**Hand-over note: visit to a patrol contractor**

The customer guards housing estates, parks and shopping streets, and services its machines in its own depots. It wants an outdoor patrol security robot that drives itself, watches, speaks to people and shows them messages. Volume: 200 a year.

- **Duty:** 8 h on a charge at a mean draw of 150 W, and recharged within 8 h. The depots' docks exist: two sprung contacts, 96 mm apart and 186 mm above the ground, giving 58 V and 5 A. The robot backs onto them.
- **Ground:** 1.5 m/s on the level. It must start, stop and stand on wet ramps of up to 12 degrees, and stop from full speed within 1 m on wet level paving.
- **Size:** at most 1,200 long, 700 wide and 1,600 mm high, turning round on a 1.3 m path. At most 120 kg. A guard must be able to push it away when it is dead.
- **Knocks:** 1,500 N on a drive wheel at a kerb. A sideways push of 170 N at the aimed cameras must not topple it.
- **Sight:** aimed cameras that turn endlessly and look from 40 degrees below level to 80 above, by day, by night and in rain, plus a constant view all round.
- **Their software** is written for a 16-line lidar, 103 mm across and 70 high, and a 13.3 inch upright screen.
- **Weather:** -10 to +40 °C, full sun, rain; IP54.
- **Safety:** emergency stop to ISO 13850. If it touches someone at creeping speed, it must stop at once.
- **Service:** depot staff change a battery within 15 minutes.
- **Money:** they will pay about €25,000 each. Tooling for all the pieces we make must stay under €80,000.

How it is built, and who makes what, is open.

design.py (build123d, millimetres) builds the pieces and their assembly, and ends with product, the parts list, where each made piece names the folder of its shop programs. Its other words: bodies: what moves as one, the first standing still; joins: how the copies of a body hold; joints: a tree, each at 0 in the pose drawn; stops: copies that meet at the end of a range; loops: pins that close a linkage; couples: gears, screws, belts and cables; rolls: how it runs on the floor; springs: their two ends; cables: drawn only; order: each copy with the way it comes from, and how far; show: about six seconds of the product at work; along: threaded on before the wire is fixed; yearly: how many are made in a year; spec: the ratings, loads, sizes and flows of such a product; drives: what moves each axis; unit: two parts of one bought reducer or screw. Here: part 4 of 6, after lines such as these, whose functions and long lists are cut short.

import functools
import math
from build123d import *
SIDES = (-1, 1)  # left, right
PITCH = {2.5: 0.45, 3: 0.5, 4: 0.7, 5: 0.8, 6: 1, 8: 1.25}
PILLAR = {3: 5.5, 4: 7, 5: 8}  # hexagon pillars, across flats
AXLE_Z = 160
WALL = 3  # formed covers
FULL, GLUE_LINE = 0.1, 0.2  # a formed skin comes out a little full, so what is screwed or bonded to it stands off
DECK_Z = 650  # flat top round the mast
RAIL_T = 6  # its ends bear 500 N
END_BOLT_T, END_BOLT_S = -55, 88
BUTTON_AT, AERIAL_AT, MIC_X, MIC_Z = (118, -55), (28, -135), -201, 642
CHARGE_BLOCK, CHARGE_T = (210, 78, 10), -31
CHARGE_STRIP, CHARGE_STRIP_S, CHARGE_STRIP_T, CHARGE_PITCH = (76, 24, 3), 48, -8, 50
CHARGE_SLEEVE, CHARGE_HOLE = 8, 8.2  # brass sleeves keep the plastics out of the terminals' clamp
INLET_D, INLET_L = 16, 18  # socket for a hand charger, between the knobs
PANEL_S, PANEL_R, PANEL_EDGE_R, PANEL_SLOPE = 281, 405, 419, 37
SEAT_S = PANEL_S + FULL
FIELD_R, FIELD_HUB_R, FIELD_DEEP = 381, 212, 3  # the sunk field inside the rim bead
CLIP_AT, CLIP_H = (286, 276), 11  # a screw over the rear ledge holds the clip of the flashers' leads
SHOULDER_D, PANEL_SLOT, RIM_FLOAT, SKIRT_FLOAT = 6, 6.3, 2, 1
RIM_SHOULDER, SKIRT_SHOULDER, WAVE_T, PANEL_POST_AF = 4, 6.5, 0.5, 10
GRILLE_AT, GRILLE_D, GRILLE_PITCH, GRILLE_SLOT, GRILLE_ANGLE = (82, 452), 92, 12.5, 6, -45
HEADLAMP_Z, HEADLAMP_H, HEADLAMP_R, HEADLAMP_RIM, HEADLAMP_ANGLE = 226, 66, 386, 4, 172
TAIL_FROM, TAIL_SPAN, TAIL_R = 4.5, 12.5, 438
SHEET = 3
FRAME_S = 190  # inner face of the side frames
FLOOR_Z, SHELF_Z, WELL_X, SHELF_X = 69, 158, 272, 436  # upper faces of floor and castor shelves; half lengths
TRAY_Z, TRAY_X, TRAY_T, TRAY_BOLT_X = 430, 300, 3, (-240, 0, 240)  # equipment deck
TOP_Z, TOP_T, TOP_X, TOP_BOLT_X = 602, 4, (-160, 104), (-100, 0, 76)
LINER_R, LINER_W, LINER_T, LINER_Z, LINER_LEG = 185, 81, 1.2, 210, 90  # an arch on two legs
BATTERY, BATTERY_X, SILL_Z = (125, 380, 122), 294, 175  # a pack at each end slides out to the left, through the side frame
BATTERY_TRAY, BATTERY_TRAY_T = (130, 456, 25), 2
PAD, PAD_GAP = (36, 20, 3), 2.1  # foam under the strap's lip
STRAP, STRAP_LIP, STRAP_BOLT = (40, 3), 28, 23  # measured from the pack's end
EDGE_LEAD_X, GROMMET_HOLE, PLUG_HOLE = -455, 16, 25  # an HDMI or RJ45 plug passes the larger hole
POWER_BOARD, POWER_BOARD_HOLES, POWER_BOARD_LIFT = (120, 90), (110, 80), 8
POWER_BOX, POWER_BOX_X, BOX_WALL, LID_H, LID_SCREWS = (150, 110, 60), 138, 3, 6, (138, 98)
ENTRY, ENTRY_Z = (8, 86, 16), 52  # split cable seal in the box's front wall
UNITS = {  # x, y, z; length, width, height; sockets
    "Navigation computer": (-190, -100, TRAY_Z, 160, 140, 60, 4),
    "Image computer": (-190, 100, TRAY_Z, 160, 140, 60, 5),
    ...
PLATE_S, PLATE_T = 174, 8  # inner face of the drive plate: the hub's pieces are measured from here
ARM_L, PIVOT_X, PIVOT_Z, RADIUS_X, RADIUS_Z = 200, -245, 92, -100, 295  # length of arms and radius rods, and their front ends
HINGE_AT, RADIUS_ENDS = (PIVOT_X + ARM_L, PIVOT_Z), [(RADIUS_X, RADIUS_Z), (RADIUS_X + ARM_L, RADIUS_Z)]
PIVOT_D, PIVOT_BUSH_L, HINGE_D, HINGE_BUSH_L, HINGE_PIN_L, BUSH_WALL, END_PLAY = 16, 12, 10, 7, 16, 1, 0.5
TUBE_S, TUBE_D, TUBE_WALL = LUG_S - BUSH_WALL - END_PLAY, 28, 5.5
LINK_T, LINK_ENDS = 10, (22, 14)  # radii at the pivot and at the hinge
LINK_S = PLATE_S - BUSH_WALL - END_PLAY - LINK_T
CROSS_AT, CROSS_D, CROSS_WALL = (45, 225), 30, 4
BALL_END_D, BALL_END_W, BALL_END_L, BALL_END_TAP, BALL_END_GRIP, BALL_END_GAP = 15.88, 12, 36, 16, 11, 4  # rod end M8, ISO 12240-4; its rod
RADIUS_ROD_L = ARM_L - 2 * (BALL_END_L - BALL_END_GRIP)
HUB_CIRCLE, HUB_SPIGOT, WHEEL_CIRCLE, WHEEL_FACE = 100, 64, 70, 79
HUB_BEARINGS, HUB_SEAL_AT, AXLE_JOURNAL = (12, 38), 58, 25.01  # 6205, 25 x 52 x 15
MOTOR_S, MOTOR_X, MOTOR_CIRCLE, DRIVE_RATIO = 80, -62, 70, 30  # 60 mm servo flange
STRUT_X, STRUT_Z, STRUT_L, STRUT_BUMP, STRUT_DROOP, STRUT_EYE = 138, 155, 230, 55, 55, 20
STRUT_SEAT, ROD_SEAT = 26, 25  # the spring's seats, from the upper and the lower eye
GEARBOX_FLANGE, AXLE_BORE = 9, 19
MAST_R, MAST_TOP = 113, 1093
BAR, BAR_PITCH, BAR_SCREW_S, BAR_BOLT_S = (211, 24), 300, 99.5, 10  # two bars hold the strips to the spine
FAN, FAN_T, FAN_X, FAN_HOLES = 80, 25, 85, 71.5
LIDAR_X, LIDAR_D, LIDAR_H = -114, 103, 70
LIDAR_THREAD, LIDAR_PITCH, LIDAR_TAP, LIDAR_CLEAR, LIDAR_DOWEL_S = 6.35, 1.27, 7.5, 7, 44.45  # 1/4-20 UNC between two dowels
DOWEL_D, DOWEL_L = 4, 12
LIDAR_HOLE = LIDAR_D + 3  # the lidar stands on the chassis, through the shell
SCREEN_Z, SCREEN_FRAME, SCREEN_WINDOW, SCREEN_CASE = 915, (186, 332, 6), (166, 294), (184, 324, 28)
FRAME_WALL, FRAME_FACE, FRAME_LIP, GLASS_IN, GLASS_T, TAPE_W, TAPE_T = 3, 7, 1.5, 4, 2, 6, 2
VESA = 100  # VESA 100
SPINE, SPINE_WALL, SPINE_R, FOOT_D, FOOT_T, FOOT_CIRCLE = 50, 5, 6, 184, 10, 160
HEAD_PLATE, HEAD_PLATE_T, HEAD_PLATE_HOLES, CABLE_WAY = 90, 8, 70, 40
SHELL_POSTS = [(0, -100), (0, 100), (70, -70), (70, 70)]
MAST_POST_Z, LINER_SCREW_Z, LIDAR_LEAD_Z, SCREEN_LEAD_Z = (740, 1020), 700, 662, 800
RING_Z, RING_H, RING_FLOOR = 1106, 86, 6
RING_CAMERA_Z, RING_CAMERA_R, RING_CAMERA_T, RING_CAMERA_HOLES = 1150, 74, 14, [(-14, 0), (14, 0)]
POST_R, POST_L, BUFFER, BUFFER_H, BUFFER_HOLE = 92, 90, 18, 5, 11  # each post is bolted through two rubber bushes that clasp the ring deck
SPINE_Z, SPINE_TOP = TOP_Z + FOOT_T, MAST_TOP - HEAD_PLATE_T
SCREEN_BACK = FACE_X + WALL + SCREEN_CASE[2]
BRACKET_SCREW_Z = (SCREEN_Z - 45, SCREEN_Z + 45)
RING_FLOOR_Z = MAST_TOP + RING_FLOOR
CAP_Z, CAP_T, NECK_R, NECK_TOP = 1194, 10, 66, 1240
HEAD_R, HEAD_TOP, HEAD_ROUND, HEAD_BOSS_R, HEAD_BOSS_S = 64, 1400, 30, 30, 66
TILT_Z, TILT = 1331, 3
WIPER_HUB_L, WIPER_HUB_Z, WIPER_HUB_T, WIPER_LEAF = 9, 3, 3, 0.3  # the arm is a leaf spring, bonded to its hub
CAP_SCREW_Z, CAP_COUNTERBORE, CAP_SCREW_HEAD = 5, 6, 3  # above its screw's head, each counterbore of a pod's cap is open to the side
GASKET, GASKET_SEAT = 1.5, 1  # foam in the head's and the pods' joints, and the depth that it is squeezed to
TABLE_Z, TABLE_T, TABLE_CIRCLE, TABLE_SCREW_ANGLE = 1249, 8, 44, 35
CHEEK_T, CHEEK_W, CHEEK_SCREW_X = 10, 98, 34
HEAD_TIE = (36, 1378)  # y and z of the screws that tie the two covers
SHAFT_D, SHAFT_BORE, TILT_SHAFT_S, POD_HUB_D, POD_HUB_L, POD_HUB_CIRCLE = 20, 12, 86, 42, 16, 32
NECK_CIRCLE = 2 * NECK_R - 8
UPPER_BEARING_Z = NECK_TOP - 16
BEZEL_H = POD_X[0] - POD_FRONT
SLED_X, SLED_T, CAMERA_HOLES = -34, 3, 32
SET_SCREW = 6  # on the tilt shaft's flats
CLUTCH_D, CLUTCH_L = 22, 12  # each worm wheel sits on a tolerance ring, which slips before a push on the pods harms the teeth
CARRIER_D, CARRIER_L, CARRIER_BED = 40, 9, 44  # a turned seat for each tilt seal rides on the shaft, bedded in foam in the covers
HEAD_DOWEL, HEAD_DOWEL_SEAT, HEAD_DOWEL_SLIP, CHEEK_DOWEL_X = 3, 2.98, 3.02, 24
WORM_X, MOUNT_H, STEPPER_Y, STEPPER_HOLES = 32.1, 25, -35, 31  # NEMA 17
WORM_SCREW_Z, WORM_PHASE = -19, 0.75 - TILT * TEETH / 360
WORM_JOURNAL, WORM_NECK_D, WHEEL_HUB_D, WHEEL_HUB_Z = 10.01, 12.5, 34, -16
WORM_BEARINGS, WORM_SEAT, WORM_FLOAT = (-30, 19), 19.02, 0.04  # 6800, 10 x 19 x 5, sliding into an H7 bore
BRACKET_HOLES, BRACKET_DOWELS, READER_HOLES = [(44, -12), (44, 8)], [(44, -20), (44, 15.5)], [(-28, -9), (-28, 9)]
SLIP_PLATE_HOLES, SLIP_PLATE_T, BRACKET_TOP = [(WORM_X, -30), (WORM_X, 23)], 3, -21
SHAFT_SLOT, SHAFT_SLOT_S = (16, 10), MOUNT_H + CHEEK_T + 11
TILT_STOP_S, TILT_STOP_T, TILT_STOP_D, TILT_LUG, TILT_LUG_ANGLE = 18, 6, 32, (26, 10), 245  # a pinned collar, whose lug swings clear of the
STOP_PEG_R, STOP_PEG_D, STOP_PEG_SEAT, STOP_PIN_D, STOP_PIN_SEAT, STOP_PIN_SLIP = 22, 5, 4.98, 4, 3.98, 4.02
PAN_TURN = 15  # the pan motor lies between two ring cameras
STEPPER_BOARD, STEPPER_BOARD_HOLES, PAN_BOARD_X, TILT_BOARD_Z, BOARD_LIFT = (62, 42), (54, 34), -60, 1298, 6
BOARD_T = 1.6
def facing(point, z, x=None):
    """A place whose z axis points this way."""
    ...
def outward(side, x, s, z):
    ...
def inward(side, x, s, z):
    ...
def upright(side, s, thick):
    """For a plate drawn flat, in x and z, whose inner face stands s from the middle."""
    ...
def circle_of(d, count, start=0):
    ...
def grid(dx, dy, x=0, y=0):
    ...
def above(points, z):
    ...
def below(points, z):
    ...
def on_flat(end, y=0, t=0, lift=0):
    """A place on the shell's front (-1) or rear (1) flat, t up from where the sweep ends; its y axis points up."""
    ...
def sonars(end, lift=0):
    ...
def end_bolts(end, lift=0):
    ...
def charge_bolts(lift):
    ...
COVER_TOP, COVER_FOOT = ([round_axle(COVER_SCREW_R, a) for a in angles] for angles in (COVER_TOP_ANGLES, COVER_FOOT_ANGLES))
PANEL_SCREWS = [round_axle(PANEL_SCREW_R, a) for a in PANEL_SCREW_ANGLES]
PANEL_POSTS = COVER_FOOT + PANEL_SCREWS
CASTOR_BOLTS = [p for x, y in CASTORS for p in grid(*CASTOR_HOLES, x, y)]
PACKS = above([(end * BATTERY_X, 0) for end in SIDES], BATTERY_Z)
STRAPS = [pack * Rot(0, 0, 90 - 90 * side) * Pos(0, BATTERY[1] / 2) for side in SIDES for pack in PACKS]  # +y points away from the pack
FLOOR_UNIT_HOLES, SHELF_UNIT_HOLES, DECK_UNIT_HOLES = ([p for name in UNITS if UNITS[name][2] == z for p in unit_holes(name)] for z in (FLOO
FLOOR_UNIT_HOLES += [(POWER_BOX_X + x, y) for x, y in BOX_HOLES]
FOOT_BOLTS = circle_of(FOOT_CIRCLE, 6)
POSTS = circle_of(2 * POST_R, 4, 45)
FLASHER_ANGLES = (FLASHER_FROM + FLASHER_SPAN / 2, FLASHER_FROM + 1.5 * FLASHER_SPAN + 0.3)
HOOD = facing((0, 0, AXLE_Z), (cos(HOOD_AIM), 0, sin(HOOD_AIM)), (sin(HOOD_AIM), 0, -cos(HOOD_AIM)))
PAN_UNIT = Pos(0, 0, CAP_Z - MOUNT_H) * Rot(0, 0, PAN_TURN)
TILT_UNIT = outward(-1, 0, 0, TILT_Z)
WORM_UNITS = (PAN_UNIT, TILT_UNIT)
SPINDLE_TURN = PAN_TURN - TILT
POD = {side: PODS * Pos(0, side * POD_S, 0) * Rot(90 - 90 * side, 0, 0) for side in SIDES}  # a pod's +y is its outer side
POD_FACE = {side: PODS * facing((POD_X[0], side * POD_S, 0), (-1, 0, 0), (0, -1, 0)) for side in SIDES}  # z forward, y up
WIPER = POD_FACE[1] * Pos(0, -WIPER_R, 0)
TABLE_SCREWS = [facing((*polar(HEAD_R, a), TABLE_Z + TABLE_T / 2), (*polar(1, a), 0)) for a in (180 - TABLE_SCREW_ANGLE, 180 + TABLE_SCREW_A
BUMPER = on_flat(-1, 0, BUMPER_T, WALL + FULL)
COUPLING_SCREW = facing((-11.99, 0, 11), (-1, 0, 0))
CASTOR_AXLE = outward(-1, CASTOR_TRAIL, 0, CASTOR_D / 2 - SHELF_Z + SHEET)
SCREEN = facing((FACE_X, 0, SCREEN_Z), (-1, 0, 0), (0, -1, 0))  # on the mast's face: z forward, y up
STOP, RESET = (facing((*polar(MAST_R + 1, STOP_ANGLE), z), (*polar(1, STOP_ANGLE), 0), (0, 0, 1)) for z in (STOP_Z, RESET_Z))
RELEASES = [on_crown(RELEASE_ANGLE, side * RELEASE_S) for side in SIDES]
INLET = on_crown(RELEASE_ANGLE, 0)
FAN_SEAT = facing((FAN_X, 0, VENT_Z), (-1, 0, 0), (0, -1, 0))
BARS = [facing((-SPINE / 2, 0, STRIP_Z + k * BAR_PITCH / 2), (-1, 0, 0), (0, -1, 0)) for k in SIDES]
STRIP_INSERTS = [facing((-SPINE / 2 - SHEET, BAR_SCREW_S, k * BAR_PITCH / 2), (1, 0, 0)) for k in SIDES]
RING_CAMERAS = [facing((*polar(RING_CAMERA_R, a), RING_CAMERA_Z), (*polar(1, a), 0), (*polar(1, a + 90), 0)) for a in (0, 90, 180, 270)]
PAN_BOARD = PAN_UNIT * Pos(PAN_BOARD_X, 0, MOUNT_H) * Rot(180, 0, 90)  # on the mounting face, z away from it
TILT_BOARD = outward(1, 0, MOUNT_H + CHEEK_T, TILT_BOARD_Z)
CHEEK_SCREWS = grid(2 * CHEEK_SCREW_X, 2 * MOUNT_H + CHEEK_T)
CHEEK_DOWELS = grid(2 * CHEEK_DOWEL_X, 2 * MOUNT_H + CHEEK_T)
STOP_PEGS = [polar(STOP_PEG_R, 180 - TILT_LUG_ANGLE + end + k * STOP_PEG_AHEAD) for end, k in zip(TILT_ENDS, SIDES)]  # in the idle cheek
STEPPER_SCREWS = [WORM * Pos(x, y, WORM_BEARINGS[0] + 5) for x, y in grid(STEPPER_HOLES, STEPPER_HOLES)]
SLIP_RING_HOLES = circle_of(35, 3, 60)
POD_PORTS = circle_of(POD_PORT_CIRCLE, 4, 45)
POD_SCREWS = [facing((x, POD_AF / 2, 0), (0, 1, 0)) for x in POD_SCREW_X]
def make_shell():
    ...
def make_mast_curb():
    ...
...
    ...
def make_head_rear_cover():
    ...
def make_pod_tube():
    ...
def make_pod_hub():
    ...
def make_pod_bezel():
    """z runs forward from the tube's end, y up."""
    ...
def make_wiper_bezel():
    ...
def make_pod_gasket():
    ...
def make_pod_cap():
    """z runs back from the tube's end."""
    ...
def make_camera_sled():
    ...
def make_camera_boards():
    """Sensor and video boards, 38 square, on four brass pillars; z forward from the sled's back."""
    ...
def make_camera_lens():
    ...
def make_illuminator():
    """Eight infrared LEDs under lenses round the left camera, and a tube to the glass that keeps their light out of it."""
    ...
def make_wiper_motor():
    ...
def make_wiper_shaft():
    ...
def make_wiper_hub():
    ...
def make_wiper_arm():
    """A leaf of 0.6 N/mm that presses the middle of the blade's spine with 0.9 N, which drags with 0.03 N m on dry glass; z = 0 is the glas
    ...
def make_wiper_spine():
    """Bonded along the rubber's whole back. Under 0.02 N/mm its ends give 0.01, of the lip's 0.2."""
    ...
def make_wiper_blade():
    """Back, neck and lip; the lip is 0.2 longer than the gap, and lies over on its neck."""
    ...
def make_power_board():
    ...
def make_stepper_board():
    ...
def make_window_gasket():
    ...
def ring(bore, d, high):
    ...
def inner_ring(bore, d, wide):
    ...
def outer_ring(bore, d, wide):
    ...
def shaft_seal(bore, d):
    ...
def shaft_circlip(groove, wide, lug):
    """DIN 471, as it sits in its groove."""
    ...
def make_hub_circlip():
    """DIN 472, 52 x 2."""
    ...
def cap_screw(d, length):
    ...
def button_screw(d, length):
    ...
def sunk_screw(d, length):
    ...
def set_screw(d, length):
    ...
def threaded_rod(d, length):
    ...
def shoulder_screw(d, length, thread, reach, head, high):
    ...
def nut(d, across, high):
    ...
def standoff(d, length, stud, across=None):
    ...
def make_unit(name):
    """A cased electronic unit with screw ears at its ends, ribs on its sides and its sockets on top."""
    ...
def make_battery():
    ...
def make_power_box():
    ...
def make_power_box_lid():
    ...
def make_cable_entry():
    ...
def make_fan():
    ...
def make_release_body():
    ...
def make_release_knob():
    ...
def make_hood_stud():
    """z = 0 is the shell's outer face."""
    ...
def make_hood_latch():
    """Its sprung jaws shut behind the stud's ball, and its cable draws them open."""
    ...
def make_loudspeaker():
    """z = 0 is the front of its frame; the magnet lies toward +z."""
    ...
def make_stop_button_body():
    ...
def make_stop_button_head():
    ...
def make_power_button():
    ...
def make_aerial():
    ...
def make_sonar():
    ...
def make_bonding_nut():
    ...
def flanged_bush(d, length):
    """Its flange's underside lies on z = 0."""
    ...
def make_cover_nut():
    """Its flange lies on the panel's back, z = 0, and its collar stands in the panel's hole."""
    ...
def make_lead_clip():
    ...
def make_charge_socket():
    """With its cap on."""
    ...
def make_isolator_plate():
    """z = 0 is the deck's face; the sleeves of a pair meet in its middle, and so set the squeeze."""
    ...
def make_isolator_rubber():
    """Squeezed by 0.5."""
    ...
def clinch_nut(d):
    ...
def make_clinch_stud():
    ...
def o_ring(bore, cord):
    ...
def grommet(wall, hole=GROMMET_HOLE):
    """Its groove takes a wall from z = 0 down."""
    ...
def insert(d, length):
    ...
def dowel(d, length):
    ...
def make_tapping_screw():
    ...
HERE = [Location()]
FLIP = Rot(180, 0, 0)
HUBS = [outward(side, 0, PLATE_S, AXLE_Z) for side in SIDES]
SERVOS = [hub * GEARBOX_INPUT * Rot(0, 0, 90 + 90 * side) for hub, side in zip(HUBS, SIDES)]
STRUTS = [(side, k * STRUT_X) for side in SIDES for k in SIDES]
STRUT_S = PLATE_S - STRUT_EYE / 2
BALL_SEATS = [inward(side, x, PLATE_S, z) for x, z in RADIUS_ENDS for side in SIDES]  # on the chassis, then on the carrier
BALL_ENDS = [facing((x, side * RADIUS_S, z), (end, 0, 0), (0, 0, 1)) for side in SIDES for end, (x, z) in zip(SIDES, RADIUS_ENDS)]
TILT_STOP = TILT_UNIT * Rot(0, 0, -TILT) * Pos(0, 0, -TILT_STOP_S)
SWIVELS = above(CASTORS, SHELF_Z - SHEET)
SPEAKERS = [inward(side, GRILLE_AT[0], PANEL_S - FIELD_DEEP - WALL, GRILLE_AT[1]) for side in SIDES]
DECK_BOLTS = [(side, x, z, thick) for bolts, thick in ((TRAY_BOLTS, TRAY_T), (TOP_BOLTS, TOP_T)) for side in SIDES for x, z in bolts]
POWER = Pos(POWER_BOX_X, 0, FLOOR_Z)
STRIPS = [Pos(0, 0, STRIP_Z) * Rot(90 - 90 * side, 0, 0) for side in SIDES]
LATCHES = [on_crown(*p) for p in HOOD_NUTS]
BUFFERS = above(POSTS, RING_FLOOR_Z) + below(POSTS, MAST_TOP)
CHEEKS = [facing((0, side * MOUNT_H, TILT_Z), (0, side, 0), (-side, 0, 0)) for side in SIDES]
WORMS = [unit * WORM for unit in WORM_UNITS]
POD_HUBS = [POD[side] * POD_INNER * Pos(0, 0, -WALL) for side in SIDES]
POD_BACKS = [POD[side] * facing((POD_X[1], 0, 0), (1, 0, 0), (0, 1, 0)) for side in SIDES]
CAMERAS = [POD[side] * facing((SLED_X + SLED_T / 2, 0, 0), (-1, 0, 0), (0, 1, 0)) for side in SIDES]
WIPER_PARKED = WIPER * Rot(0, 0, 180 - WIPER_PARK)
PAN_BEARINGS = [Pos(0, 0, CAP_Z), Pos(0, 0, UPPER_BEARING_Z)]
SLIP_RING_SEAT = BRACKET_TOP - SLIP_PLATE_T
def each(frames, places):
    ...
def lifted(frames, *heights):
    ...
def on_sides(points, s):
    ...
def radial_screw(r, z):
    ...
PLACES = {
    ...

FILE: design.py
    "Wheel liner": [Pos(0, 0, LINER_Z) * upright(side, FRAME_S + SHEET, LINER_W) for side in SIDES],
    "Equipment deck": [Pos(0, 0, TRAY_Z)],

    "Top deck": [Pos(0, 0, TOP_Z)],
    "Lidar bracket": [Pos(LIDAR_X, 0, TOP_Z)],
    "Clinch nut": [inward(side, x, FRAME_S - thick, z) for side, x, z, thick in DECK_BOLTS],
    "Floor nut": each(end_bolts(1, -WALL - SHEET), [FLIP]),
    "Panel post nut": [inward(side, x, FRAME_S, z) for side in SIDES for x, z in PANEL_POSTS],
    "Shell post nut": below(SHELL_POSTS, TOP_Z - TOP_T),
    "Shelf unit nut": below(FLOOR_UNIT_HOLES, FLOOR_Z - SHEET) + below(SHELF_UNIT_HOLES, SHELF_Z - SHEET),
    "Deck unit nut": below(DECK_UNIT_HOLES, TRAY_Z - TRAY_T),
    "Deck bolt": [outward(side, x, FRAME_S + SHEET, z) for side, x, z, _ in DECK_BOLTS],
    "Castor plate": SWIVELS,
    "Castor fork": SWIVELS,
    "Castor wheel": each(SWIVELS, [CASTOR_AXLE]),
    "Castor bolt": below(CASTOR_BOLTS, SHELF_Z - SHEET - 3),
    "Castor nut": above(CASTOR_BOLTS, SHELF_Z),
    "Pivot tube": [outward(-1, PIVOT_X, 0, PIVOT_Z)],
    "Inner link": [Pos(PIVOT_X, 0, PIVOT_Z) * upright(side, LINK_S, LINK_T) for side in SIDES],
    "Pivot bush": on_sides([(PIVOT_X, PIVOT_Z)], TUBE_S),
    "Pivot pin": [outward(-1, PIVOT_X, 0, PIVOT_Z)],
    "Pivot bolt": on_sides([(PIVOT_X, PIVOT_Z)], FRAME_S + SHEET),
    "Hinge bush": each(on_sides([HINGE_AT], PLATE_S), [FLIP]),
    "Hinge pin": on_sides([HINGE_AT], LINK_S + LINK_T),
    "Cross tube": [outward(-1, CROSS_AT[0], 0, CROSS_AT[1])],
    "Drive plate": [Pos(0, 0, AXLE_Z) * upright(side, PLATE_S, PLATE_T) for side in SIDES],
    "Radius rod": lifted(BALL_ENDS[::2], BALL_END_GRIP - BALL_END_L),
    "Rod end": BALL_ENDS,
    "Rod end nut": each(BALL_ENDS, below([(0, 0)], -BALL_END_L)),
    "Rod end ball": BALL_ENDS[::2] + BALL_ENDS[1::2],
    "Rod end spacer": BALL_SEATS,
    "Rod end bolt": lifted(BALL_SEATS, BALL_END_GAP + BALL_END_W),
    "Hub carrier": HUBS,
    "Carrier bolt": each(HUBS, above(circle_of(HUB_CIRCLE, 4), PLATE_T + 10)),
    "Hub bearing inner ring": lifted(HUBS, *HUB_BEARINGS),
    "Hub bearing outer ring": lifted(HUBS, *HUB_BEARINGS),
    "Bearing spacer": lifted(HUBS, HUB_BEARINGS[0] + 15),
    "Hub circlip": lifted(HUBS, HUB_BEARINGS[1] + 15),
    "Hub seal": lifted(HUBS, HUB_SEAL_AT),
    "Axle": HUBS,
    "Axle cap": lifted(HUBS, WHEEL_FACE + 4.5),
    "Axle circlip": lifted(HUBS, HUB_BEARINGS[0] - 1.2),
    "Gearbox case": HUBS,
    "Gearbox output": HUBS,
    "Gearbox input": SERVOS,
    "Coupling screw": each(SERVOS, [COUPLING_SCREW]),
    "Gearbox bolt": each(HUBS, below(circle_of(HUB_CIRCLE, 4, 45), -GEARBOX_FLANGE)),
    "Servo stator": SERVOS,
    "Servo rotor": SERVOS,
    "Servo brake": SERVOS,
    "Servo encoder": SERVOS,
    "Servo screw": each(SERVOS, below(circle_of(MOTOR_CIRCLE, 4, 45), -8)),
    "Wheel rim": HUBS,
    "Tyre": HUBS,
    "Wheel bolt": each(HUBS, above(circle_of(WHEEL_CIRCLE, 6), WHEEL_FACE + 6)),
    "Strut body": [Pos(x, side * STRUT_S, STRUT_Z + STRUT_L) for side, x in STRUTS],
    "Strut rod": [Pos(x, side * STRUT_S, STRUT_Z) for side, x in STRUTS],
    "Strut spring": [Pos(x, side * STRUT_S, STRUT_Z + ROD_SEAT) for side, x in STRUTS],
    "Upper strut pin": [inward(side, x, PLATE_S, STRUT_Z + STRUT_L) for side, x in STRUTS],
    "Lower strut pin": [inward(side, x, PLATE_S, STRUT_Z) for side, x in STRUTS],
    "Battery tray": PACKS,
    "Strap nut": each(STRAPS, below([(0, STRAP_BOLT)], -BATTERY_TRAY_T)),
    "Battery": PACKS,
    "Battery pad": each(STRAPS, [Pos(0, PAD[1] / 2 - STRAP_LIP, BATTERY[2] + PAD_GAP)]),
    "Battery strap": STRAPS,
    "Strap bolt": each(STRAPS, [Pos(0, STRAP_BOLT, STRAP[1])]),
    **{name: [Pos(*sizes[:3])] for name, sizes in UNITS.items()},
    "Shelf unit screw": above(FLOOR_UNIT_HOLES, FLOOR_Z + 2) + above(SHELF_UNIT_HOLES, SHELF_Z + 2),
    "Deck unit screw": above(DECK_UNIT_HOLES, TRAY_Z + 2),
    "Power box": [POWER],
    "Cable entry": [POWER * Pos((BOX_WALL - POWER_BOX[0]) / 2, 0, ENTRY_Z)],
    "Power box lid": [POWER * Pos(0, 0, POWER_BOX[2] + LID_H) * FLIP],
    "Lid screw": each([POWER], above(grid(*LID_SCREWS), POWER_BOX[2] + LID_H)),
    "Power board": lifted([POWER], POWER_BOARD_LIFT),
    "Power board screw": each([POWER], above(grid(*POWER_BOARD_HOLES), POWER_BOARD_LIFT + BOARD_T)),
    "Spine foot": [Pos(0, 0, TOP_Z)],
    "Spine": [Pos(0, 0, SPINE_Z)],
    "Spine head": [Pos(0, 0, SPINE_TOP)],
    "Grommet": [Pos(EDGE_LEAD_X, 0, SHELF_Z), on_flat(-1, 0, END_BOLT_T, -WALL)],
    "Top grommet": above([AERIAL_AT], TOP_Z),
    "Spine grommet": [facing((-SPINE / 2, 0, z), (-1, 0, 0)) for z in (LIDAR_LEAD_Z, SCREEN_LEAD_Z)],
    "Foot bolt": above(FOOT_BOLTS, SPINE_Z),
    "Foot nut": below(FOOT_BOLTS, TOP_Z - TOP_T),
    "Shell post": above(SHELL_POSTS, TOP_Z),
    "Shell": HERE,
    "Shell screw": above(SHELL_POSTS, DECK_Z),
    "Mast curb": [Pos(0, 0, DECK_Z + FULL)],
    "Hatch seal": HERE,
    "Hood": [HOOD],
    "Hood nut": LATCHES,
    "Hood stud": LATCHES,
    "Hood latch": LATCHES,
    "Release body": lifted(RELEASES, FULL),
    "Release knob": lifted(RELEASES, FULL),
    "Release nut": each(RELEASES, below([(0, 0)], -WALL - GLUE_LINE)),
    "Fascia": HERE,
    "Bumper rail": [BUMPER],
    "Safety edge": [BUMPER],
    "Bumper stud": each(end_bolts(-1, WALL + FULL + RAIL_T), [FLIP]),
    "Bumper nut": each(end_bolts(-1, -WALL - SHEET), [FLIP]),
    "Charge block": [on_flat(1, 0, CHARGE_T)],
    "Charge block washer": end_bolts(1, CHARGE_BLOCK[2]),
    "Charge block bolt": end_bolts(1, CHARGE_BLOCK[2] + 1.6),
    "Charge strip": [on_flat(1, side * CHARGE_STRIP_S, CHARGE_STRIP_T, CHARGE_BLOCK[2]) for side in SIDES],
    "Charge screw": charge_bolts(CHARGE_BLOCK[2] + CHARGE_STRIP[2]),
    "Charge sleeve": charge_bolts(-WALL),
    "Charge washer": each(charge_bolts(-WALL), [FLIP]),
    "Charge nut": each(charge_bolts(-WALL - 1), [FLIP]),
    "Charge socket": lifted([INLET], FULL),
    "Charge socket nut": each([INLET], below([(0, 0)], -WALL - GLUE_LINE)),
    "Sonar": sonars(-1, WALL + FULL) + sonars(1, FULL),
    "Stop button": [STOP],
    "Stop button head": [STOP],
    "Stop button nut": [STOP * Pos(0, 0, FULL - WALL) * FLIP],
    "Reset button": [RESET],
    "Reset button nut": [RESET * Pos(0, 0, FULL - WALL) * FLIP],
    "Power button": above([BUTTON_AT], DECK_Z + FULL),
    "Power button nut": below([BUTTON_AT], DECK_Z - WALL),
    "Aerial": above([AERIAL_AT], DECK_Z + FULL),
    "Aerial nut": below([AERIAL_AT], DECK_Z - WALL),
    "Microphone housing": HERE,
    "Microphone": [facing((MIC_X + 8, 0, MIC_Z), (-1, 0, 0))],
    "Corner LEDs": [lamp_place(side, a) for a in (HEADLAMP_ANGLE, TAIL_FROM + TAIL_SPAN / 2) for side in SIDES],
    "Left headlamp housing": HERE,
    "Right headlamp housing": HERE,
    "Left headlamp lens": HERE,
    "Right headlamp lens": HERE,
    "Tail lens": [lamp_place(side, TAIL_FROM + TAIL_SPAN / 2) for side in SIDES],
    "Flasher LEDs": [lamp_place(side, a) for side in SIDES for a in FLASHER_ANGLES],
    "Red flasher lens": [lamp_place(side, FLASHER_ANGLES[0]) for side in SIDES],
    "Blue flasher lens": [lamp_place(side, FLASHER_ANGLES[1]) for side in SIDES],
    "Panel post": on_sides(PANEL_POSTS, FRAME_S + SHEET),
    "Left side panel": HERE,
    "Right side panel": HERE,
    "Panel screw": on_sides(PANEL_SCREWS, PANEL_S - WALL),
    "Panel washer": on_sides(PANEL_SCREWS, PANEL_S - WALL + RIM_SHOULDER - WAVE_T),
    "Lead clip": each(on_sides([CLIP_AT], PANEL_S - FIELD_DEEP - WALL), [FLIP]),
    "Clip screw": on_sides([CLIP_AT], SEAT_S - FIELD_DEEP),
    "Speaker mesh": SPEAKERS,
    "Speaker ring": SPEAKERS,
    "Loudspeaker": lifted(SPEAKERS, 10),
    "Speaker screw": each(SPEAKERS, above(grid(82, 82), 12)),
    "Left wheel cover": HERE,
    "Right wheel cover": HERE,
    "Cover nut": each(on_sides(COVER_TOP, PANEL_S - WALL), [FLIP]),
    "Cover screw": on_sides(COVER_TOP, SEAT_S + WALL),
    "Cover foot screw": on_sides(COVER_FOOT, PANEL_S - WALL),
    "Lidar dowel": [Pos(LIDAR_X, -LIDAR_DOWEL_S, DECK_Z - WALL - SHEET)],
    "Lidar diamond pin": [Pos(LIDAR_X, LIDAR_DOWEL_S, DECK_Z - WALL - SHEET)],
    "Lidar spacer": [Pos(LIDAR_X, 0, DECK_Z - WALL)],
    "Lidar seal": [Pos(LIDAR_X, 0, DECK_Z - 2.5)],
    "Lidar base": [Pos(LIDAR_X, 0, DECK_Z)],
    "Lidar window": [Pos(LIDAR_X, 0, DECK_Z)],
    "Lidar bolt": below([(LIDAR_X, 0)], DECK_Z - WALL - SHEET),
    "Notch liner": HERE,
    "Liner screw": on_sides([(0, LINER_SCREW_Z)], SPINE / 2 + 4),
    "Screen bracket": [Pos(0, 0, SCREEN_Z)],
    "Screen bracket screw": [facing((-SPINE / 2 - 2, 0, z), (-1, 0, 0)) for z in BRACKET_SCREW_Z],
    "Monitor": lifted([SCREEN], -WALL),
    "Monitor screw": [facing((SCREEN_BACK + 2, y, z), (1, 0, 0)) for y, z in grid(VESA, VESA, 0, SCREEN_Z)],
    "Mast front cover": HERE,
    "Seam strip": STRIPS,
    "Seam seal": STRIPS,
    "Strip insert": each(STRIPS, STRIP_INSERTS),
    "Cover bar": BARS,
    "Bar screw": each(BARS, above([(side * BAR_BOLT_S, 0) for side in SIDES], SHEET)),
    "Front cover screw": lifted(each(STRIPS, STRIP_INSERTS), SHEET),
    "Screen seal": [SCREEN],
    "Screen glass": lifted([SCREEN], TAPE_T),
    "Screen bezel": [SCREEN],
    "Mast post": [radial_screw(SPINE / 2, z) for z in MAST_POST_Z],
    "Mast rear cover": HERE,
    "Vent louvre": [FAN_SEAT],
    "Fan": [FAN_SEAT],
    "Fan screw": each([FAN_SEAT], above(grid(FAN_HOLES, FAN_HOLES), 2.5)),
    "Mast seal": [Pos(0, 0, MAST_TOP)],
    "Rear cover screw": [radial_screw(MAST_R, z) for z in MAST_POST_Z],
    "Ring deck": [Pos(0, 0, MAST_TOP)],
    "Camera carrier": [Pos(0, 0, RING_FLOOR_Z)],
    "Ring deck bolt": above(grid(HEAD_PLATE_HOLES, HEAD_PLATE_HOLES), RING_FLOOR_Z + 2),
    "Ring camera": RING_CAMERAS,
    "Ring camera nut": each(RING_CAMERAS, below(RING_CAMERA_HOLES, -2)),
    "Ring camera screw": each(RING_CAMERAS, above(RING_CAMERA_HOLES, RING_CAMERA_T)),
    "Camera ring": [Pos(0, 0, RING_Z)],
    "Ring seal": [Pos(0, 0, CAP_Z)],
    "Isolator plate": BUFFERS,
    "Isolator rubber": BUFFERS,
    "Isolator bolt": below(POSTS, MAST_TOP - BUFFER_H),
    "Head post": below(POSTS, CAP_Z),
    "Cap": [Pos(0, 0, CAP_Z)],
    "Neck": [Pos(0, 0, CAP_Z + CAP_T) * Rot(0, 0, PAN_TURN)],
    "Neck screw": each([PAN_UNIT], below(circle_of(NECK_CIRCLE, 4), MOUNT_H)),
    "Head bearing inner ring": PAN_BEARINGS + lifted(CHEEKS, CHEEK_T - 7),
    "Head bearing outer ring": PAN_BEARINGS + lifted(CHEEKS, CHEEK_T - 7),
    "Head circlip": [Pos(0, 0, CAP_Z) * FLIP] + lifted(CHEEKS, CHEEK_T),
    "Pan seal": [Pos(0, 0, UPPER_BEARING_Z + 8)],
    "Pan spindle": [Pos(0, 0, CAP_Z) * Rot(0, 0, SPINDLE_TURN)],
    "Pan table": [Pos(0, 0, TABLE_Z)],
    "Spindle screw": below(circle_of(TABLE_CIRCLE, 4, SPINDLE_TURN + 45), TABLE_Z - 6),
    "Tilt cheek": CHEEKS,
    "Cheek screw": below(CHEEK_SCREWS, TABLE_Z),
    "Cheek dowel": below(CHEEK_DOWELS, TABLE_Z + TABLE_T + 6),
    "Tilt shaft": [TILT_UNIT * Rot(0, 0, -TILT)],
    "Shaft sleeve": [TILT_UNIT * Rot(0, 0, -TILT) * Pos(0, 0, SHAFT_SLOT_S)],
    "Tilt stop": [TILT_STOP],
    "Tilt stop pin": [TILT_STOP * radial_screw(SHAFT_BORE / 2, -TILT_STOP_T / 2)],
    "Tilt stop peg": each(CHEEKS[1:], above(STOP_PEGS, -TILT_STOP_T)),
    "Tilt seal": on_sides([(0, TILT_Z)], HEAD_BOSS_S - 9),
    "Seal carrier": on_sides([(0, TILT_Z)], HEAD_BOSS_S - 2 - CARRIER_L),
    "Carrier bed": on_sides([(0, TILT_Z)], HEAD_BOSS_S - 2 - CARRIER_L),
    "Worm wheel": each(WORM_UNITS, [Rot(0, 0, -TILT)]),
    "Tolerance ring": lifted(WORM_UNITS, WHEEL_HUB_Z),
    "Wheel circlip": each(WORM_UNITS, below([(0, 0)], WHEEL_HUB_Z)),
    "Encoder ring": list(WORM_UNITS),
    "Encoder reader": list(WORM_UNITS),
    "Reader screw": each(WORM_UNITS, below(READER_HOLES, MOUNT_H - 6)),
    "Worm bracket": list(WORM_UNITS),
    "Bracket screw": each(WORM_UNITS, below(BRACKET_HOLES, MOUNT_H - 6)),
    "Bracket dowel": each(WORM_UNITS, below(BRACKET_DOWELS, MOUNT_H + 6)),
    "Worm": WORMS,
    "Worm set screw": each(WORMS, [radial_screw(6, WORM_SCREW_Z)]),
    "Worm bearing inner ring": lifted(WORMS, *WORM_BEARINGS),
    "Worm bearing outer ring": lifted(WORMS, *WORM_BEARINGS),
    "Bearing retainer": lifted(WORMS, WORM_BEARINGS[0] - 3),
    "Stepper case": lifted(WORMS, STEPPER_Y),
    "Stepper rotor": lifted(WORMS, STEPPER_Y),
    "Stepper screw": each(WORM_UNITS, STEPPER_SCREWS),
    "Slip ring plate": lifted([PAN_UNIT], BRACKET_TOP),
    "Slip plate screw": each([PAN_UNIT], below(SLIP_PLATE_HOLES, SLIP_RING_SEAT)),
    "Slip ring stator": lifted([PAN_UNIT], SLIP_RING_SEAT),
    "Slip ring rotor": lifted([PAN_UNIT], SLIP_RING_SEAT),
    "Slip ring screw": each([PAN_UNIT], below(SLIP_RING_HOLES, SLIP_RING_SEAT - 2.5)),
    "Stepper board post": each([PAN_BOARD, TILT_BOARD], above(grid(*STEPPER_BOARD_HOLES), 0)),
    "Stepper board": lifted([PAN_BOARD, TILT_BOARD], BOARD_LIFT),
    "Stepper board screw": each([PAN_BOARD, TILT_BOARD], above(grid(*STEPPER_BOARD_HOLES), BOARD_LIFT + BOARD_T)),
    "Head front cover": HERE,
    "Head rear cover": HERE,
    "Head top seal": HERE,
    "Head side seal": [Pos(0, k * (2 * HEAD_R - WALL - 1), 0) for k in (0, 1)],
    "Head cover screw": TABLE_SCREWS,
    "Tie insert": [facing((0, side * HEAD_TIE[0], HEAD_TIE[1]), (1, 0, 0)) for side in SIDES],
    "Tie screw": [facing((6, side * HEAD_TIE[0], HEAD_TIE[1]), (1, 0, 0)) for side in SIDES],
    "Pod tube": list(POD.values()),
    "Pod hub": POD_HUBS,
    "Pod hub screw": each(POD_HUBS, above(circle_of(POD_HUB_CIRCLE, 4, 45), WALL)),
    "Pod set screw": each(POD_HUBS, [radial_screw(SHAFT_D / 2 + 9, -POD_HUB_L / 2)]),
    "Camera sled": list(POD.values()),
    "Sled screw": each(POD.values(), POD_SCREWS),
    "Camera boards": CAMERAS,
    "Camera lens": CAMERAS,
    "Camera screw": each(CAMERAS, above(grid(CAMERA_HOLES, CAMERA_HOLES), SLED_T)),
    "Pod bezel": [POD_FACE[-1]],
    "Wiper bezel": [POD_FACE[1]],
    "Window gasket": lifted(POD_FACE.values(), BEZEL_H - 3),
    "Illuminator": [POD_FACE[-1]],
    "Illuminator window": lifted([POD_FACE[-1]], BEZEL_H - 3),
    "Pod window": lifted([POD_FACE[1]], BEZEL_H - 3),
    "Pod gasket": lifted(POD_BACKS, GASKET_SEAT - GASKET),
    "Pod cap": POD_BACKS,
    "Pod cap screw": each(POD_BACKS, above(POD_PORTS, CAP_SCREW_Z)),
    "Wiper O-ring": lifted([WIPER], 7),
    "Wiper motor": lifted([WIPER], 6),
    "Wiper shaft": lifted([WIPER_PARKED], 6),
    "Wiper hub": lifted([WIPER_PARKED], BEZEL_H + WIPER_HUB_Z),
    "Wiper arm": lifted([WIPER_PARKED], BEZEL_H),
    "Wiper spine": lifted([WIPER_PARKED], BEZEL_H),
    "Wiper blade": lifted([WIPER_PARKED], BEZEL_H),
}


def placed(piece, name):
    return [at * piece for at in PLACES[name]]


if __name__ == "__main__":
    assembly = Compound(children=[
        *placed(make_bottom_deck(), "Bottom deck"),  # Bottom deck
        *placed(make_side_frame(), "Side frame"),  # Side frame
        *placed(make_pivot_lug(), "Pivot lug"),  # Pivot lug
        *placed(make_strut_boss(), "Strut boss"),  # Strut boss
        *placed(make_wheel_liner(), "Wheel liner"),  # Wheel liner
        *placed(make_equipment_deck(), "Equipment deck"),  # Equipment deck
        *placed(make_top_deck(), "Top deck"),  # Top deck
        *placed(make_lidar_bracket(), "Lidar bracket"),  # Lidar bracket
        *placed(clinch_nut(6), "Clinch nut"),  # Clinch nut
        *placed(clinch_nut(6), "Floor nut"),  # Floor nut
        *placed(clinch_nut(5), "Panel post nut"),  # Panel post nut
        *placed(clinch_nut(5), "Shell post nut"),  # Shell post nut
        *placed(clinch_nut(4), "Shelf unit nut"),  # Shelf unit nut
        *placed(clinch_nut(4), "Deck unit nut"),  # Deck unit nut
        *placed(cap_screw(6, 12), "Deck bolt"),  # Deck bolt
        *placed(make_castor_plate(), "Castor plate"),  # Castor plate
        *placed(make_castor_fork(), "Castor fork"),  # Castor fork
        *placed(make_castor_wheel(), "Castor wheel"),  # Castor wheel
        *placed(cap_screw(8, 16), "Castor bolt"),  # Castor bolt
        *placed(clinch_nut(8), "Castor nut"),  # Castor nut
        *placed(make_cross_tube(), "Cross tube"),  # Cross tube
        *placed(make_drive_plate(), "Drive plate"),  # Drive plate
        *placed(make_inner_link(), "Inner link"),  # Inner link
        *placed(make_pivot_tube(), "Pivot tube"),  # Pivot tube
        *placed(flanged_bush(PIVOT_D, PIVOT_BUSH_L), "Pivot bush"),  # Pivot bush
        *placed(make_pivot_pin(), "Pivot pin"),  # Pivot pin
        *placed(cap_screw(8, 30), "Pivot bolt"),  # Pivot bolt
        *placed(flanged_bush(HINGE_D, HINGE_BUSH_L), "Hinge bush"),  # Hinge bush
        *placed(shoulder_screw(HINGE_D, HINGE_PIN_L, 8, 13, 16, 7), "Hinge pin"),  # Hinge pin
        *placed(threaded_rod(8, RADIUS_ROD_L), "Radius rod"),  # Radius rod
        *placed(make_rod_end(), "Rod end"),  # Rod end
        *placed(nut(8, 13, 4), "Rod end nut"),  # Rod end nut
        *placed(make_rod_end_ball(), "Rod end ball"),  # Rod end ball
        *placed(ring(8.4, 12, BALL_END_GAP), "Rod end spacer"),  # Rod end spacer
        *placed(cap_screw(8, 25), "Rod end bolt"),  # Rod end bolt
        *placed(make_hub_carrier(), "Hub carrier"),  # Hub carrier
        *placed(cap_screw(6, 20), "Carrier bolt"),  # Carrier bolt
        *placed(inner_ring(25, 52, 15), "Hub bearing inner ring"),  # Hub bearing inner ring
        *placed(outer_ring(25, 52, 15), "Hub bearing outer ring"),  # Hub bearing outer ring
        *placed(make_bearing_spacer(), "Bearing spacer"),  # Bearing spacer
        *placed(make_hub_circlip(), "Hub circlip"),  # Hub circlip
        *placed(shaft_seal(35, 52), "Hub seal"),  # Hub seal
        *placed(make_axle(), "Axle"),  # Axle
        *placed(make_axle_cap(), "Axle cap"),  # Axle cap
        *placed(shaft_circlip(23.9, 3, 4.4), "Axle circlip"),  # Axle circlip
        *placed(make_gearbox_case(), "Gearbox case"),  # Gearbox case
        *placed(make_gearbox_output(), "Gearbox output"),  # Gearbox output
        *placed(make_gearbox_input(), "Gearbox input"),  # Gearbox input
        *placed(set_screw(5, 5), "Coupling screw"),  # Coupling screw
        *placed(cap_screw(6, 16), "Gearbox bolt"),  # Gearbox bolt
        *placed(make_servo_stator(), "Servo stator"),  # Servo stator
        *placed(make_servo_rotor(), "Servo rotor"),  # Servo rotor
        *placed(make_servo_brake(), "Servo brake"),  # Servo brake
        *placed(make_servo_encoder(), "Servo encoder"),  # Servo encoder
        *placed(cap_screw(5, 16), "Servo screw"),  # Servo screw
        *placed(make_wheel_rim(), "Wheel rim"),  # Wheel rim
        *placed(make_tyre(), "Tyre"),  # Tyre
        *placed(cap_screw(8, 16), "Wheel bolt"),  # Wheel bolt
        *placed(make_strut_body(), "Strut body"),  # Strut body
        *placed(make_strut_rod(), "Strut rod"),  # Strut rod
        *placed(ring(28, 34, STRUT_L - STRUT_SEAT - ROD_SEAT), "Strut spring"),  # Strut spring
        *placed(shoulder_screw(10, STRUT_EYE, 8, 13, 16, 7), "Upper strut pin"),  # Upper strut pin
        *placed(shoulder_screw(10, STRUT_EYE, 8, 13, 16, 7), "Lower strut pin"),  # Lower strut pin
        *placed(make_battery_tray(), "Battery tray"),  # Battery tray
        *placed(clinch_nut(6), "Strap nut"),  # Strap nut
        *placed(make_battery(), "Battery"),  # Battery
        *placed(make_battery_pad(), "Battery pad"),  # Battery pad
        *placed(make_battery_strap(), "Battery strap"),  # Battery strap
        *placed(cap_screw(6, 12), "Strap bolt"),  # Strap bolt
        *placed(make_unit("Navigation computer"), "Navigation computer"),  # Navigation computer
        *placed(make_unit("Image computer"), "Image computer"),  # Image computer
        *placed(make_unit("Network switch"), "Network switch"),  # Network switch
        *placed(make_unit("Router"), "Router"),  # Router
        *placed(make_unit("Sonar controller"), "Sonar controller"),  # Sonar controller
        *placed(make_unit("Lamp driver"), "Lamp driver"),  # Lamp driver
        *placed(make_unit("Converter 24 V"), "Converter 24 V"),  # Converter 24 V
        *placed(make_unit("Converter 12 V"), "Converter 12 V"),  # Converter 12 V
        *placed(make_unit("Motion controller"), "Motion controller"),  # Motion controller
        *placed(make_unit("Amplifier"), "Amplifier"),  # Amplifier
        *placed(make_unit("Left servo driver"), "Left servo driver"),  # Left servo driver
        *placed(make_unit("Right servo driver"), "Right servo driver"),  # Right servo driver
        *placed(make_unit("Left brake resistor"), "Left brake resistor"),  # Left brake resistor
        *placed(make_unit("Right brake resistor"), "Right brake resistor"),  # Right brake resistor
        *placed(make_unit("Contactor"), "Contactor"),  # Contactor
        *placed(make_unit("Second contactor"), "Second contactor"),  # Second contactor

        *placed(make_unit("Precharge resistor"), "Precharge resistor"),  # Precharge resistor
        *placed(make_unit("Charge relay"), "Charge relay"),  # Charge relay
        *placed(make_unit("Safety relay"), "Safety relay"),  # Safety relay
        *placed(button_screw(4, 8), "Shelf unit screw"),  # Shelf unit screw
        *placed(button_screw(4, 8), "Deck unit screw"),  # Deck unit screw
        *placed(make_power_box(), "Power box"),  # Power box
        *placed(make_cable_entry(), "Cable entry"),  # Cable entry
        *placed(make_power_box_lid(), "Power box lid"),  # Power box lid
        *placed(cap_screw(4, 12), "Lid screw"),  # Lid screw
        *placed(make_power_board(), "Power board"),  # Power board
        *placed(button_screw(3, 6), "Power board screw"),  # Power board screw
        *placed(make_spine_foot(), "Spine foot"),  # Spine foot
        *placed(make_spine(), "Spine"),  # Spine
        *placed(make_spine_head(), "Spine head"),  # Spine head
        *placed(grommet(SHEET), "Grommet"),  # Grommet
        *placed(grommet(TOP_T), "Top grommet"),  # Top grommet
        *placed(grommet(SPINE_WALL, PLUG_HOLE), "Spine grommet"),  # Spine grommet
        *placed(cap_screw(8, 25), "Foot bolt"),  # Foot bolt
        *placed(nut(8, 13, 9.2), "Foot nut"),  # Foot nut
        *placed(standoff(5, DECK_Z - WALL - TOP_Z, 8), "Shell post"),  # Shell post
        *placed(make_shell(), "Shell"),  # Shell
        *placed(button_screw(5, 12), "Shell screw"),  # Shell screw
        *placed(make_mast_curb(), "Mast curb"),  # Mast curb
        *placed(make_hatch_seal(), "Hatch seal"),  # Hatch seal
        *placed(make_hood(), "Hood"),  # Hood
        *placed(make_bonding_nut(), "Hood nut"),  # Hood nut
        *placed(make_hood_stud(), "Hood stud"),  # Hood stud
        *placed(make_hood_latch(), "Hood latch"),  # Hood latch
        *placed(make_release_body(), "Release body"),  # Release body
        *placed(make_release_knob(), "Release knob"),  # Release knob
        *placed(nut(22, 27, 3), "Release nut"),  # Release nut
        *placed(make_fascia(), "Fascia"),  # Fascia
        *placed(make_bumper_rail(), "Bumper rail"),  # Bumper rail
        *placed(make_safety_edge(), "Safety edge"),  # Safety edge
        *placed(make_clinch_stud(), "Bumper stud"),  # Bumper stud
        *placed(nut(6, 10, 7), "Bumper nut"),  # Bumper nut
        *placed(make_charge_block(), "Charge block"),  # Charge block
        *placed(ring(6.4, 18, 1.6), "Charge block washer"),  # Charge block washer
        *placed(button_screw(6, 25), "Charge block bolt"),  # Charge block bolt
        *placed(make_charge_strip(), "Charge strip"),  # Charge strip
        *placed(sunk_screw(4, 25), "Charge screw"),  # Charge screw
        *placed(ring(4.3, CHARGE_SLEEVE, CHARGE_BLOCK[2] + WALL), "Charge sleeve"),  # Charge sleeve
        *placed(ring(4.3, 12, 1), "Charge washer"),  # Charge washer
        *placed(nut(4, 7, 5), "Charge nut"),  # Charge nut
        *placed(make_charge_socket(), "Charge socket"),  # Charge socket
        *placed(nut(INLET_D, 19, 2.5), "Charge socket nut"),  # Charge socket nut
        *placed(make_sonar(), "Sonar"),  # Sonar
        *placed(make_stop_button_body(), "Stop button"),  # Stop button
        *placed(make_stop_button_head(), "Stop button head"),  # Stop button head
        *placed(nut(22, 27, 3), "Stop button nut"),  # Stop button nut
        *placed(make_power_button(), "Reset button"),  # Reset button
        *placed(nut(16, 19, 2.5), "Reset button nut"),  # Reset button nut
        *placed(make_power_button(), "Power button"),  # Power button
        *placed(nut(16, 19, 2.5), "Power button nut"),  # Power button nut
        *placed(make_aerial(), "Aerial"),  # Aerial
        *placed(nut(12, 14, 2), "Aerial nut"),  # Aerial nut
        *placed(make_microphone_housing(), "Microphone housing"),  # Microphone housing
        *placed(ring(0, 14, 7), "Microphone"),  # Microphone
        *placed(make_corner_leds(), "Corner LEDs"),  # Corner LEDs
        *placed(make_left_headlamp_housing(), "Left headlamp housing"),  # Left headlamp housing
        *placed(make_right_headlamp_housing(), "Right headlamp housing"),  # Right headlamp housing
        *placed(make_left_headlamp_lens(), "Left headlamp lens"),  # Left headlamp lens
        *placed(make_right_headlamp_lens(), "Right headlamp lens"),  # Right headlamp lens
        *placed(make_tail_lens(), "Tail lens"),  # Tail lens
        *placed(make_flasher_leds(), "Flasher LEDs"),  # Flasher LEDs
        *placed(make_flasher_lens(), "Red flasher lens"),  # Red flasher lens
        *placed(make_flasher_lens(), "Blue flasher lens"),  # Blue flasher lens
        *placed(standoff(5, PANEL_S - WALL - FRAME_S - SHEET, 8, PANEL_POST_AF), "Panel post"),  # Panel post
        *placed(make_left_side_panel(), "Left side panel"),  # Left side panel
        *placed(make_right_side_panel(), "Right side panel"),  # Right side panel
        *placed(shoulder_screw(SHOULDER_D, RIM_SHOULDER, 5, 9.5, 12, 3), "Panel screw"),  # Panel screw
        *placed(ring(6.4, 12, WAVE_T), "Panel washer"),  # Panel washer
        *placed(make_lead_clip(), "Lead clip"),  # Lead clip
        *placed(button_screw(4, 8), "Clip screw"),  # Clip screw
        *placed(ring(0, GRILLE_D + 7.6, 0.6), "Speaker mesh"),  # Speaker mesh
        *placed(make_speaker_ring(), "Speaker ring"),  # Speaker ring
        *placed(make_loudspeaker(), "Loudspeaker"),  # Loudspeaker
        *placed(make_tapping_screw(), "Speaker screw"),  # Speaker screw
        *placed(make_left_wheel_cover(), "Left wheel cover"),  # Left wheel cover
        *placed(make_right_wheel_cover(), "Right wheel cover"),  # Right wheel cover
        *placed(button_screw(5, 8), "Cover screw"),  # Cover screw
        *placed(make_cover_nut(), "Cover nut"),  # Cover nut
        *placed(shoulder_screw(SHOULDER_D, SKIRT_SHOULDER, 5, 9.5, 9.5, 3), "Cover foot screw"),  # Cover foot screw
        *placed(ring(0, DOWEL_D, DOWEL_L), "Lidar dowel"),  # Lidar dowel
        *placed(make_diamond_pin(), "Lidar diamond pin"),  # Lidar diamond pin
        *placed(make_lidar_spacer(), "Lidar spacer"),  # Lidar spacer
        *placed(ring(LIDAR_D - 0.6, LIDAR_HOLE, 4), "Lidar seal"),  # Lidar seal
        *placed(make_lidar_base(), "Lidar base"),  # Lidar base
        *placed(make_lidar_window(), "Lidar window"),  # Lidar window
        *placed(cap_screw(LIDAR_THREAD, 12.7), "Lidar bolt"),  # Lidar bolt
        *placed(make_notch_liner(), "Notch liner"),  # Notch liner
        *placed(cap_screw(5, 10), "Liner screw"),  # Liner screw
        *placed(make_screen_bracket(), "Screen bracket"),  # Screen bracket
        *placed(cap_screw(5, 8), "Screen bracket screw"),  # Screen bracket screw
        *placed(make_monitor(), "Monitor"),  # Monitor
        *placed(cap_screw(4, 8), "Monitor screw"),  # Monitor screw
        *placed(make_mast_front_cover(), "Mast front cover"),  # Mast front cover
        *placed(make_seam_strip(), "Seam strip"),  # Seam strip
        *placed(make_seam_seal(), "Seam seal"),  # Seam seal
        *placed(insert(4, 6), "Strip insert"),  # Strip insert
        *placed(make_cover_bar(), "Cover bar"),  # Cover bar
        *placed(cap_screw(5, 10), "Bar screw"),  # Bar screw
        *placed(cap_screw(4, 8), "Front cover screw"),  # Front cover screw
        *placed(make_screen_glass(), "Screen glass"),  # Screen glass
        *placed(make_screen_seal(), "Screen seal"),  # Screen seal
        *placed(make_screen_bezel(), "Screen bezel"),  # Screen bezel
        *placed(standoff(5, MAST_R - WALL - SPINE / 2, 8), "Mast post"),  # Mast post
        *placed(make_mast_rear_cover(), "Mast rear cover"),  # Mast rear cover
        *placed(make_vent_louvre(), "Vent louvre"),  # Vent louvre
        *placed(make_fan(), "Fan"),  # Fan
        *placed(make_tapping_screw(), "Fan screw"),  # Fan screw
        *placed(make_mast_seal(), "Mast seal"),  # Mast seal
        *placed(button_screw(5, 12), "Rear cover screw"),  # Rear cover screw
        *placed(make_ring_deck(), "Ring deck"),  # Ring deck
        *placed(make_camera_carrier(), "Camera carrier"),  # Camera carrier
        *placed(cap_screw(6, 16), "Ring deck bolt"),  # Ring deck bolt
        *placed(make_ring_camera(), "Ring camera"),  # Ring camera
        *placed(clinch_nut(3), "Ring camera nut"),  # Ring camera nut
        *placed(cap_screw(3, 20), "Ring camera screw"),  # Ring camera screw
        *placed(make_camera_ring(), "Camera ring"),  # Camera ring
        *placed(make_ring_seal(), "Ring seal"),  # Ring seal
        *placed(make_isolator_plate(), "Isolator plate"),  # Isolator plate
        *placed(make_isolator_rubber(), "Isolator rubber"),  # Isolator rubber
        *placed(cap_screw(5, 25), "Isolator bolt"),  # Isolator bolt
        *placed(standoff(5, POST_L, 6), "Head post"),  # Head post
        *placed(make_cap(), "Cap"),  # Cap
        *placed(make_neck(), "Neck"),  # Neck
        *placed(cap_screw(4, 16), "Neck screw"),  # Neck screw
        *placed(inner_ring(SHAFT_D, 32, 7), "Head bearing inner ring"),  # Head bearing inner ring
        *placed(outer_ring(SHAFT_D, 32, 7), "Head bearing outer ring"),  # Head bearing outer ring
        *placed(shaft_circlip(19, 2.6, 4), "Head circlip"),  # Head circlip
        *placed(shaft_seal(25, 40), "Pan seal"),  # Pan seal
        *placed(make_pan_spindle(), "Pan spindle"),  # Pan spindle
        *placed(make_pan_table(), "Pan table"),  # Pan table
        *placed(sunk_screw(4, 12), "Spindle screw"),  # Spindle screw
        *placed(make_tilt_cheek(), "Tilt cheek"),  # Tilt cheek
        *placed(cap_screw(4, 16), "Cheek screw"),  # Cheek screw
        *placed(dowel(HEAD_DOWEL, 12), "Cheek dowel"),  # Cheek dowel
        *placed(make_tilt_shaft(), "Tilt shaft"),  # Tilt shaft
        *placed(make_shaft_sleeve(), "Shaft sleeve"),  # Shaft sleeve
        *placed(make_tilt_stop(), "Tilt stop"),  # Tilt stop
        *placed(dowel(STOP_PIN_D, (TILT_STOP_D - SHAFT_BORE) / 2), "Tilt stop pin"),  # Tilt stop pin
        *placed(dowel(STOP_PEG_D, CHEEK_T + TILT_STOP_T), "Tilt stop peg"),  # Tilt stop peg
        *placed(shaft_seal(SHAFT_D, 35), "Tilt seal"),  # Tilt seal
        *placed(make_seal_carrier(), "Seal carrier"),  # Seal carrier
        *placed(ring(CARRIER_D, CARRIER_D + 6, CARRIER_L), "Carrier bed"),  # Carrier bed
        *placed(make_worm_wheel(), "Worm wheel"),  # Worm wheel
        *placed(ring(SHAFT_D - 0.06, CLUTCH_D + 0.04, CLUTCH_L), "Tolerance ring"),  # Tolerance ring
        *placed(shaft_circlip(19, 2.6, 4), "Wheel circlip"),  # Wheel circlip
        *placed(make_encoder_ring(), "Encoder ring"),  # Encoder ring
        *placed(make_encoder_reader(), "Encoder reader"),  # Encoder reader
        *placed(cap_screw(3, 12), "Reader screw"),  # Reader screw
        *placed(make_worm_bracket(), "Worm bracket"),  # Worm bracket
        *placed(cap_screw(4, 12), "Bracket screw"),  # Bracket screw
        *placed(dowel(HEAD_DOWEL, 12), "Bracket dowel"),  # Bracket dowel
        *placed(make_worm(), "Worm"),  # Worm
        *placed(set_screw(3, 4), "Worm set screw"),  # Worm set screw
        *placed(inner_ring(10, 19, 5), "Worm bearing inner ring"),  # Worm bearing inner ring
        *placed(outer_ring(10, 19, 5), "Worm bearing outer ring"),  # Worm bearing outer ring
        *placed(make_bearing_retainer(), "Bearing retainer"),  # Bearing retainer
        *placed(make_stepper_case(), "Stepper case"),  # Stepper case
        *placed(make_stepper_rotor(), "Stepper rotor"),  # Stepper rotor
        *placed(cap_screw(3, 14), "Stepper screw"),  # Stepper screw
        *placed(make_slip_ring_plate(), "Slip ring plate"),  # Slip ring plate
        *placed(cap_screw(3, 8), "Slip plate screw"),  # Slip plate screw
        *placed(make_slip_ring_stator(), "Slip ring stator"),  # Slip ring stator
        *placed(make_slip_ring_rotor(), "Slip ring rotor"),  # Slip ring rotor
        *placed(cap_screw(3, 6), "Slip ring screw"),  # Slip ring screw
        *placed(standoff(3, BOARD_LIFT, 6), "Stepper board post"),  # Stepper board post
        *placed(make_stepper_board(), "Stepper board"),  # Stepper board
        *placed(button_screw(3, 5), "Stepper board screw"),  # Stepper board screw
        *placed(make_head_front_cover(), "Head front cover"),  # Head front cover
        *placed(make_head_rear_cover(), "Head rear cover"),  # Head rear cover
        *placed(make_head_top_seal(), "Head top seal"),  # Head top seal
        *placed(make_head_side_seal(), "Head side seal"),  # Head side seal
        *placed(sunk_screw(3, 10), "Head cover screw"),  # Head cover screw
        *placed(insert(3, 4), "Tie insert"),  # Tie insert
        *placed(cap_screw(3, 10), "Tie screw"),  # Tie screw
        *placed(make_pod_tube(), "Pod tube"),  # Pod tube
        *placed(make_pod_hub(), "Pod hub"),  # Pod hub
        *placed(sunk_screw(3, 10), "Pod hub screw"),  # Pod hub screw
        *placed(set_screw(SET_SCREW, 10), "Pod set screw"),  # Pod set screw
        *placed(make_camera_sled(), "Camera sled"),  # Camera sled
        *placed(sunk_screw(3, 6), "Sled screw"),  # Sled screw
        *placed(make_camera_boards(), "Camera boards"),  # Camera boards
        *placed(make_camera_lens(), "Camera lens"),  # Camera lens
        *placed(cap_screw(2.5, 6), "Camera screw"),  # Camera screw
        *placed(make_pod_bezel(), "Pod bezel"),  # Pod bezel
        *placed(make_wiper_bezel(), "Wiper bezel"),  # Wiper bezel
        *placed(make_window_gasket(), "Window gasket"),  # Window gasket
        *placed(make_illuminator(), "Illuminator"),  # Illuminator
        *placed(ring(0, 66, 3), "Illuminator window"),  # Illuminator window
        *placed(ring(0, 66, 3), "Pod window"),  # Pod window
        *placed(make_pod_gasket(), "Pod gasket"),  # Pod gasket
        *placed(make_pod_cap(), "Pod cap"),  # Pod cap
        *placed(cap_screw(3, 12), "Pod cap screw"),  # Pod cap screw
        *placed(o_ring(3, 1.5), "Wiper O-ring"),  # Wiper O-ring
        *placed(make_wiper_motor(), "Wiper motor"),  # Wiper motor
        *placed(make_wiper_shaft(), "Wiper shaft"),  # Wiper shaft
        *placed(make_wiper_hub(), "Wiper hub"),  # Wiper hub
        *placed(make_wiper_arm(), "Wiper arm"),  # Wiper arm
        *placed(make_wiper_spine(), "Wiper spine"),  # Wiper spine
        *placed(make_wiper_blade(), "Wiper blade"),  # Wiper blade
    ])


# ---------------------------------------------------------------- the product

def made(folder, material, finish):
    return {"folder": folder, "material": material, "finish": finish}


def bought(name, material=None, finish=None, grams=None, threads=None, **more):
    return {key: value for key, value in dict(bought=name, material=material, finish=finish, grams=grams, threads=threads, **more).items() if value}


def thread(male, d, at, length, pitch=None):
    """From a place down its z axis."""
    return {"male": male, "d": d, "pitch": pitch or PITCH[d], "from": where(at), "to": where(at * Pos(0, 0, -length))}


def tapped(d, places, depth):
    return [thread(False, d, at, depth) for at in places]


def where(at):
    return [round(v, 3) for v in at.position]


def way(at):
    return [round(v, 5) for v in Plane(at).z_dir]


def post(d, length, stud, metal="brass", finish="brass", across=None):
    across = across or PILLAR[d]
    return bought(f"{metal} hexagon pillar M{d} x {length} with a stud of {stud}, {across} across flats", metal, finish, round(0.006 * across**2 * length, 1),
                  [thread(True, d, Pos(), stud), thread(False, d, Pos(0, 0, length), min(length - 1, 3 * d))])


def open_grommet(wall, hole=GROMMET_HOLE, grams=1.2):
    return bought(f"slit rubber grommet for a hole of {hole} in a wall of {wall}, bore {hole - 4}", "rubber", "black rubber", grams)
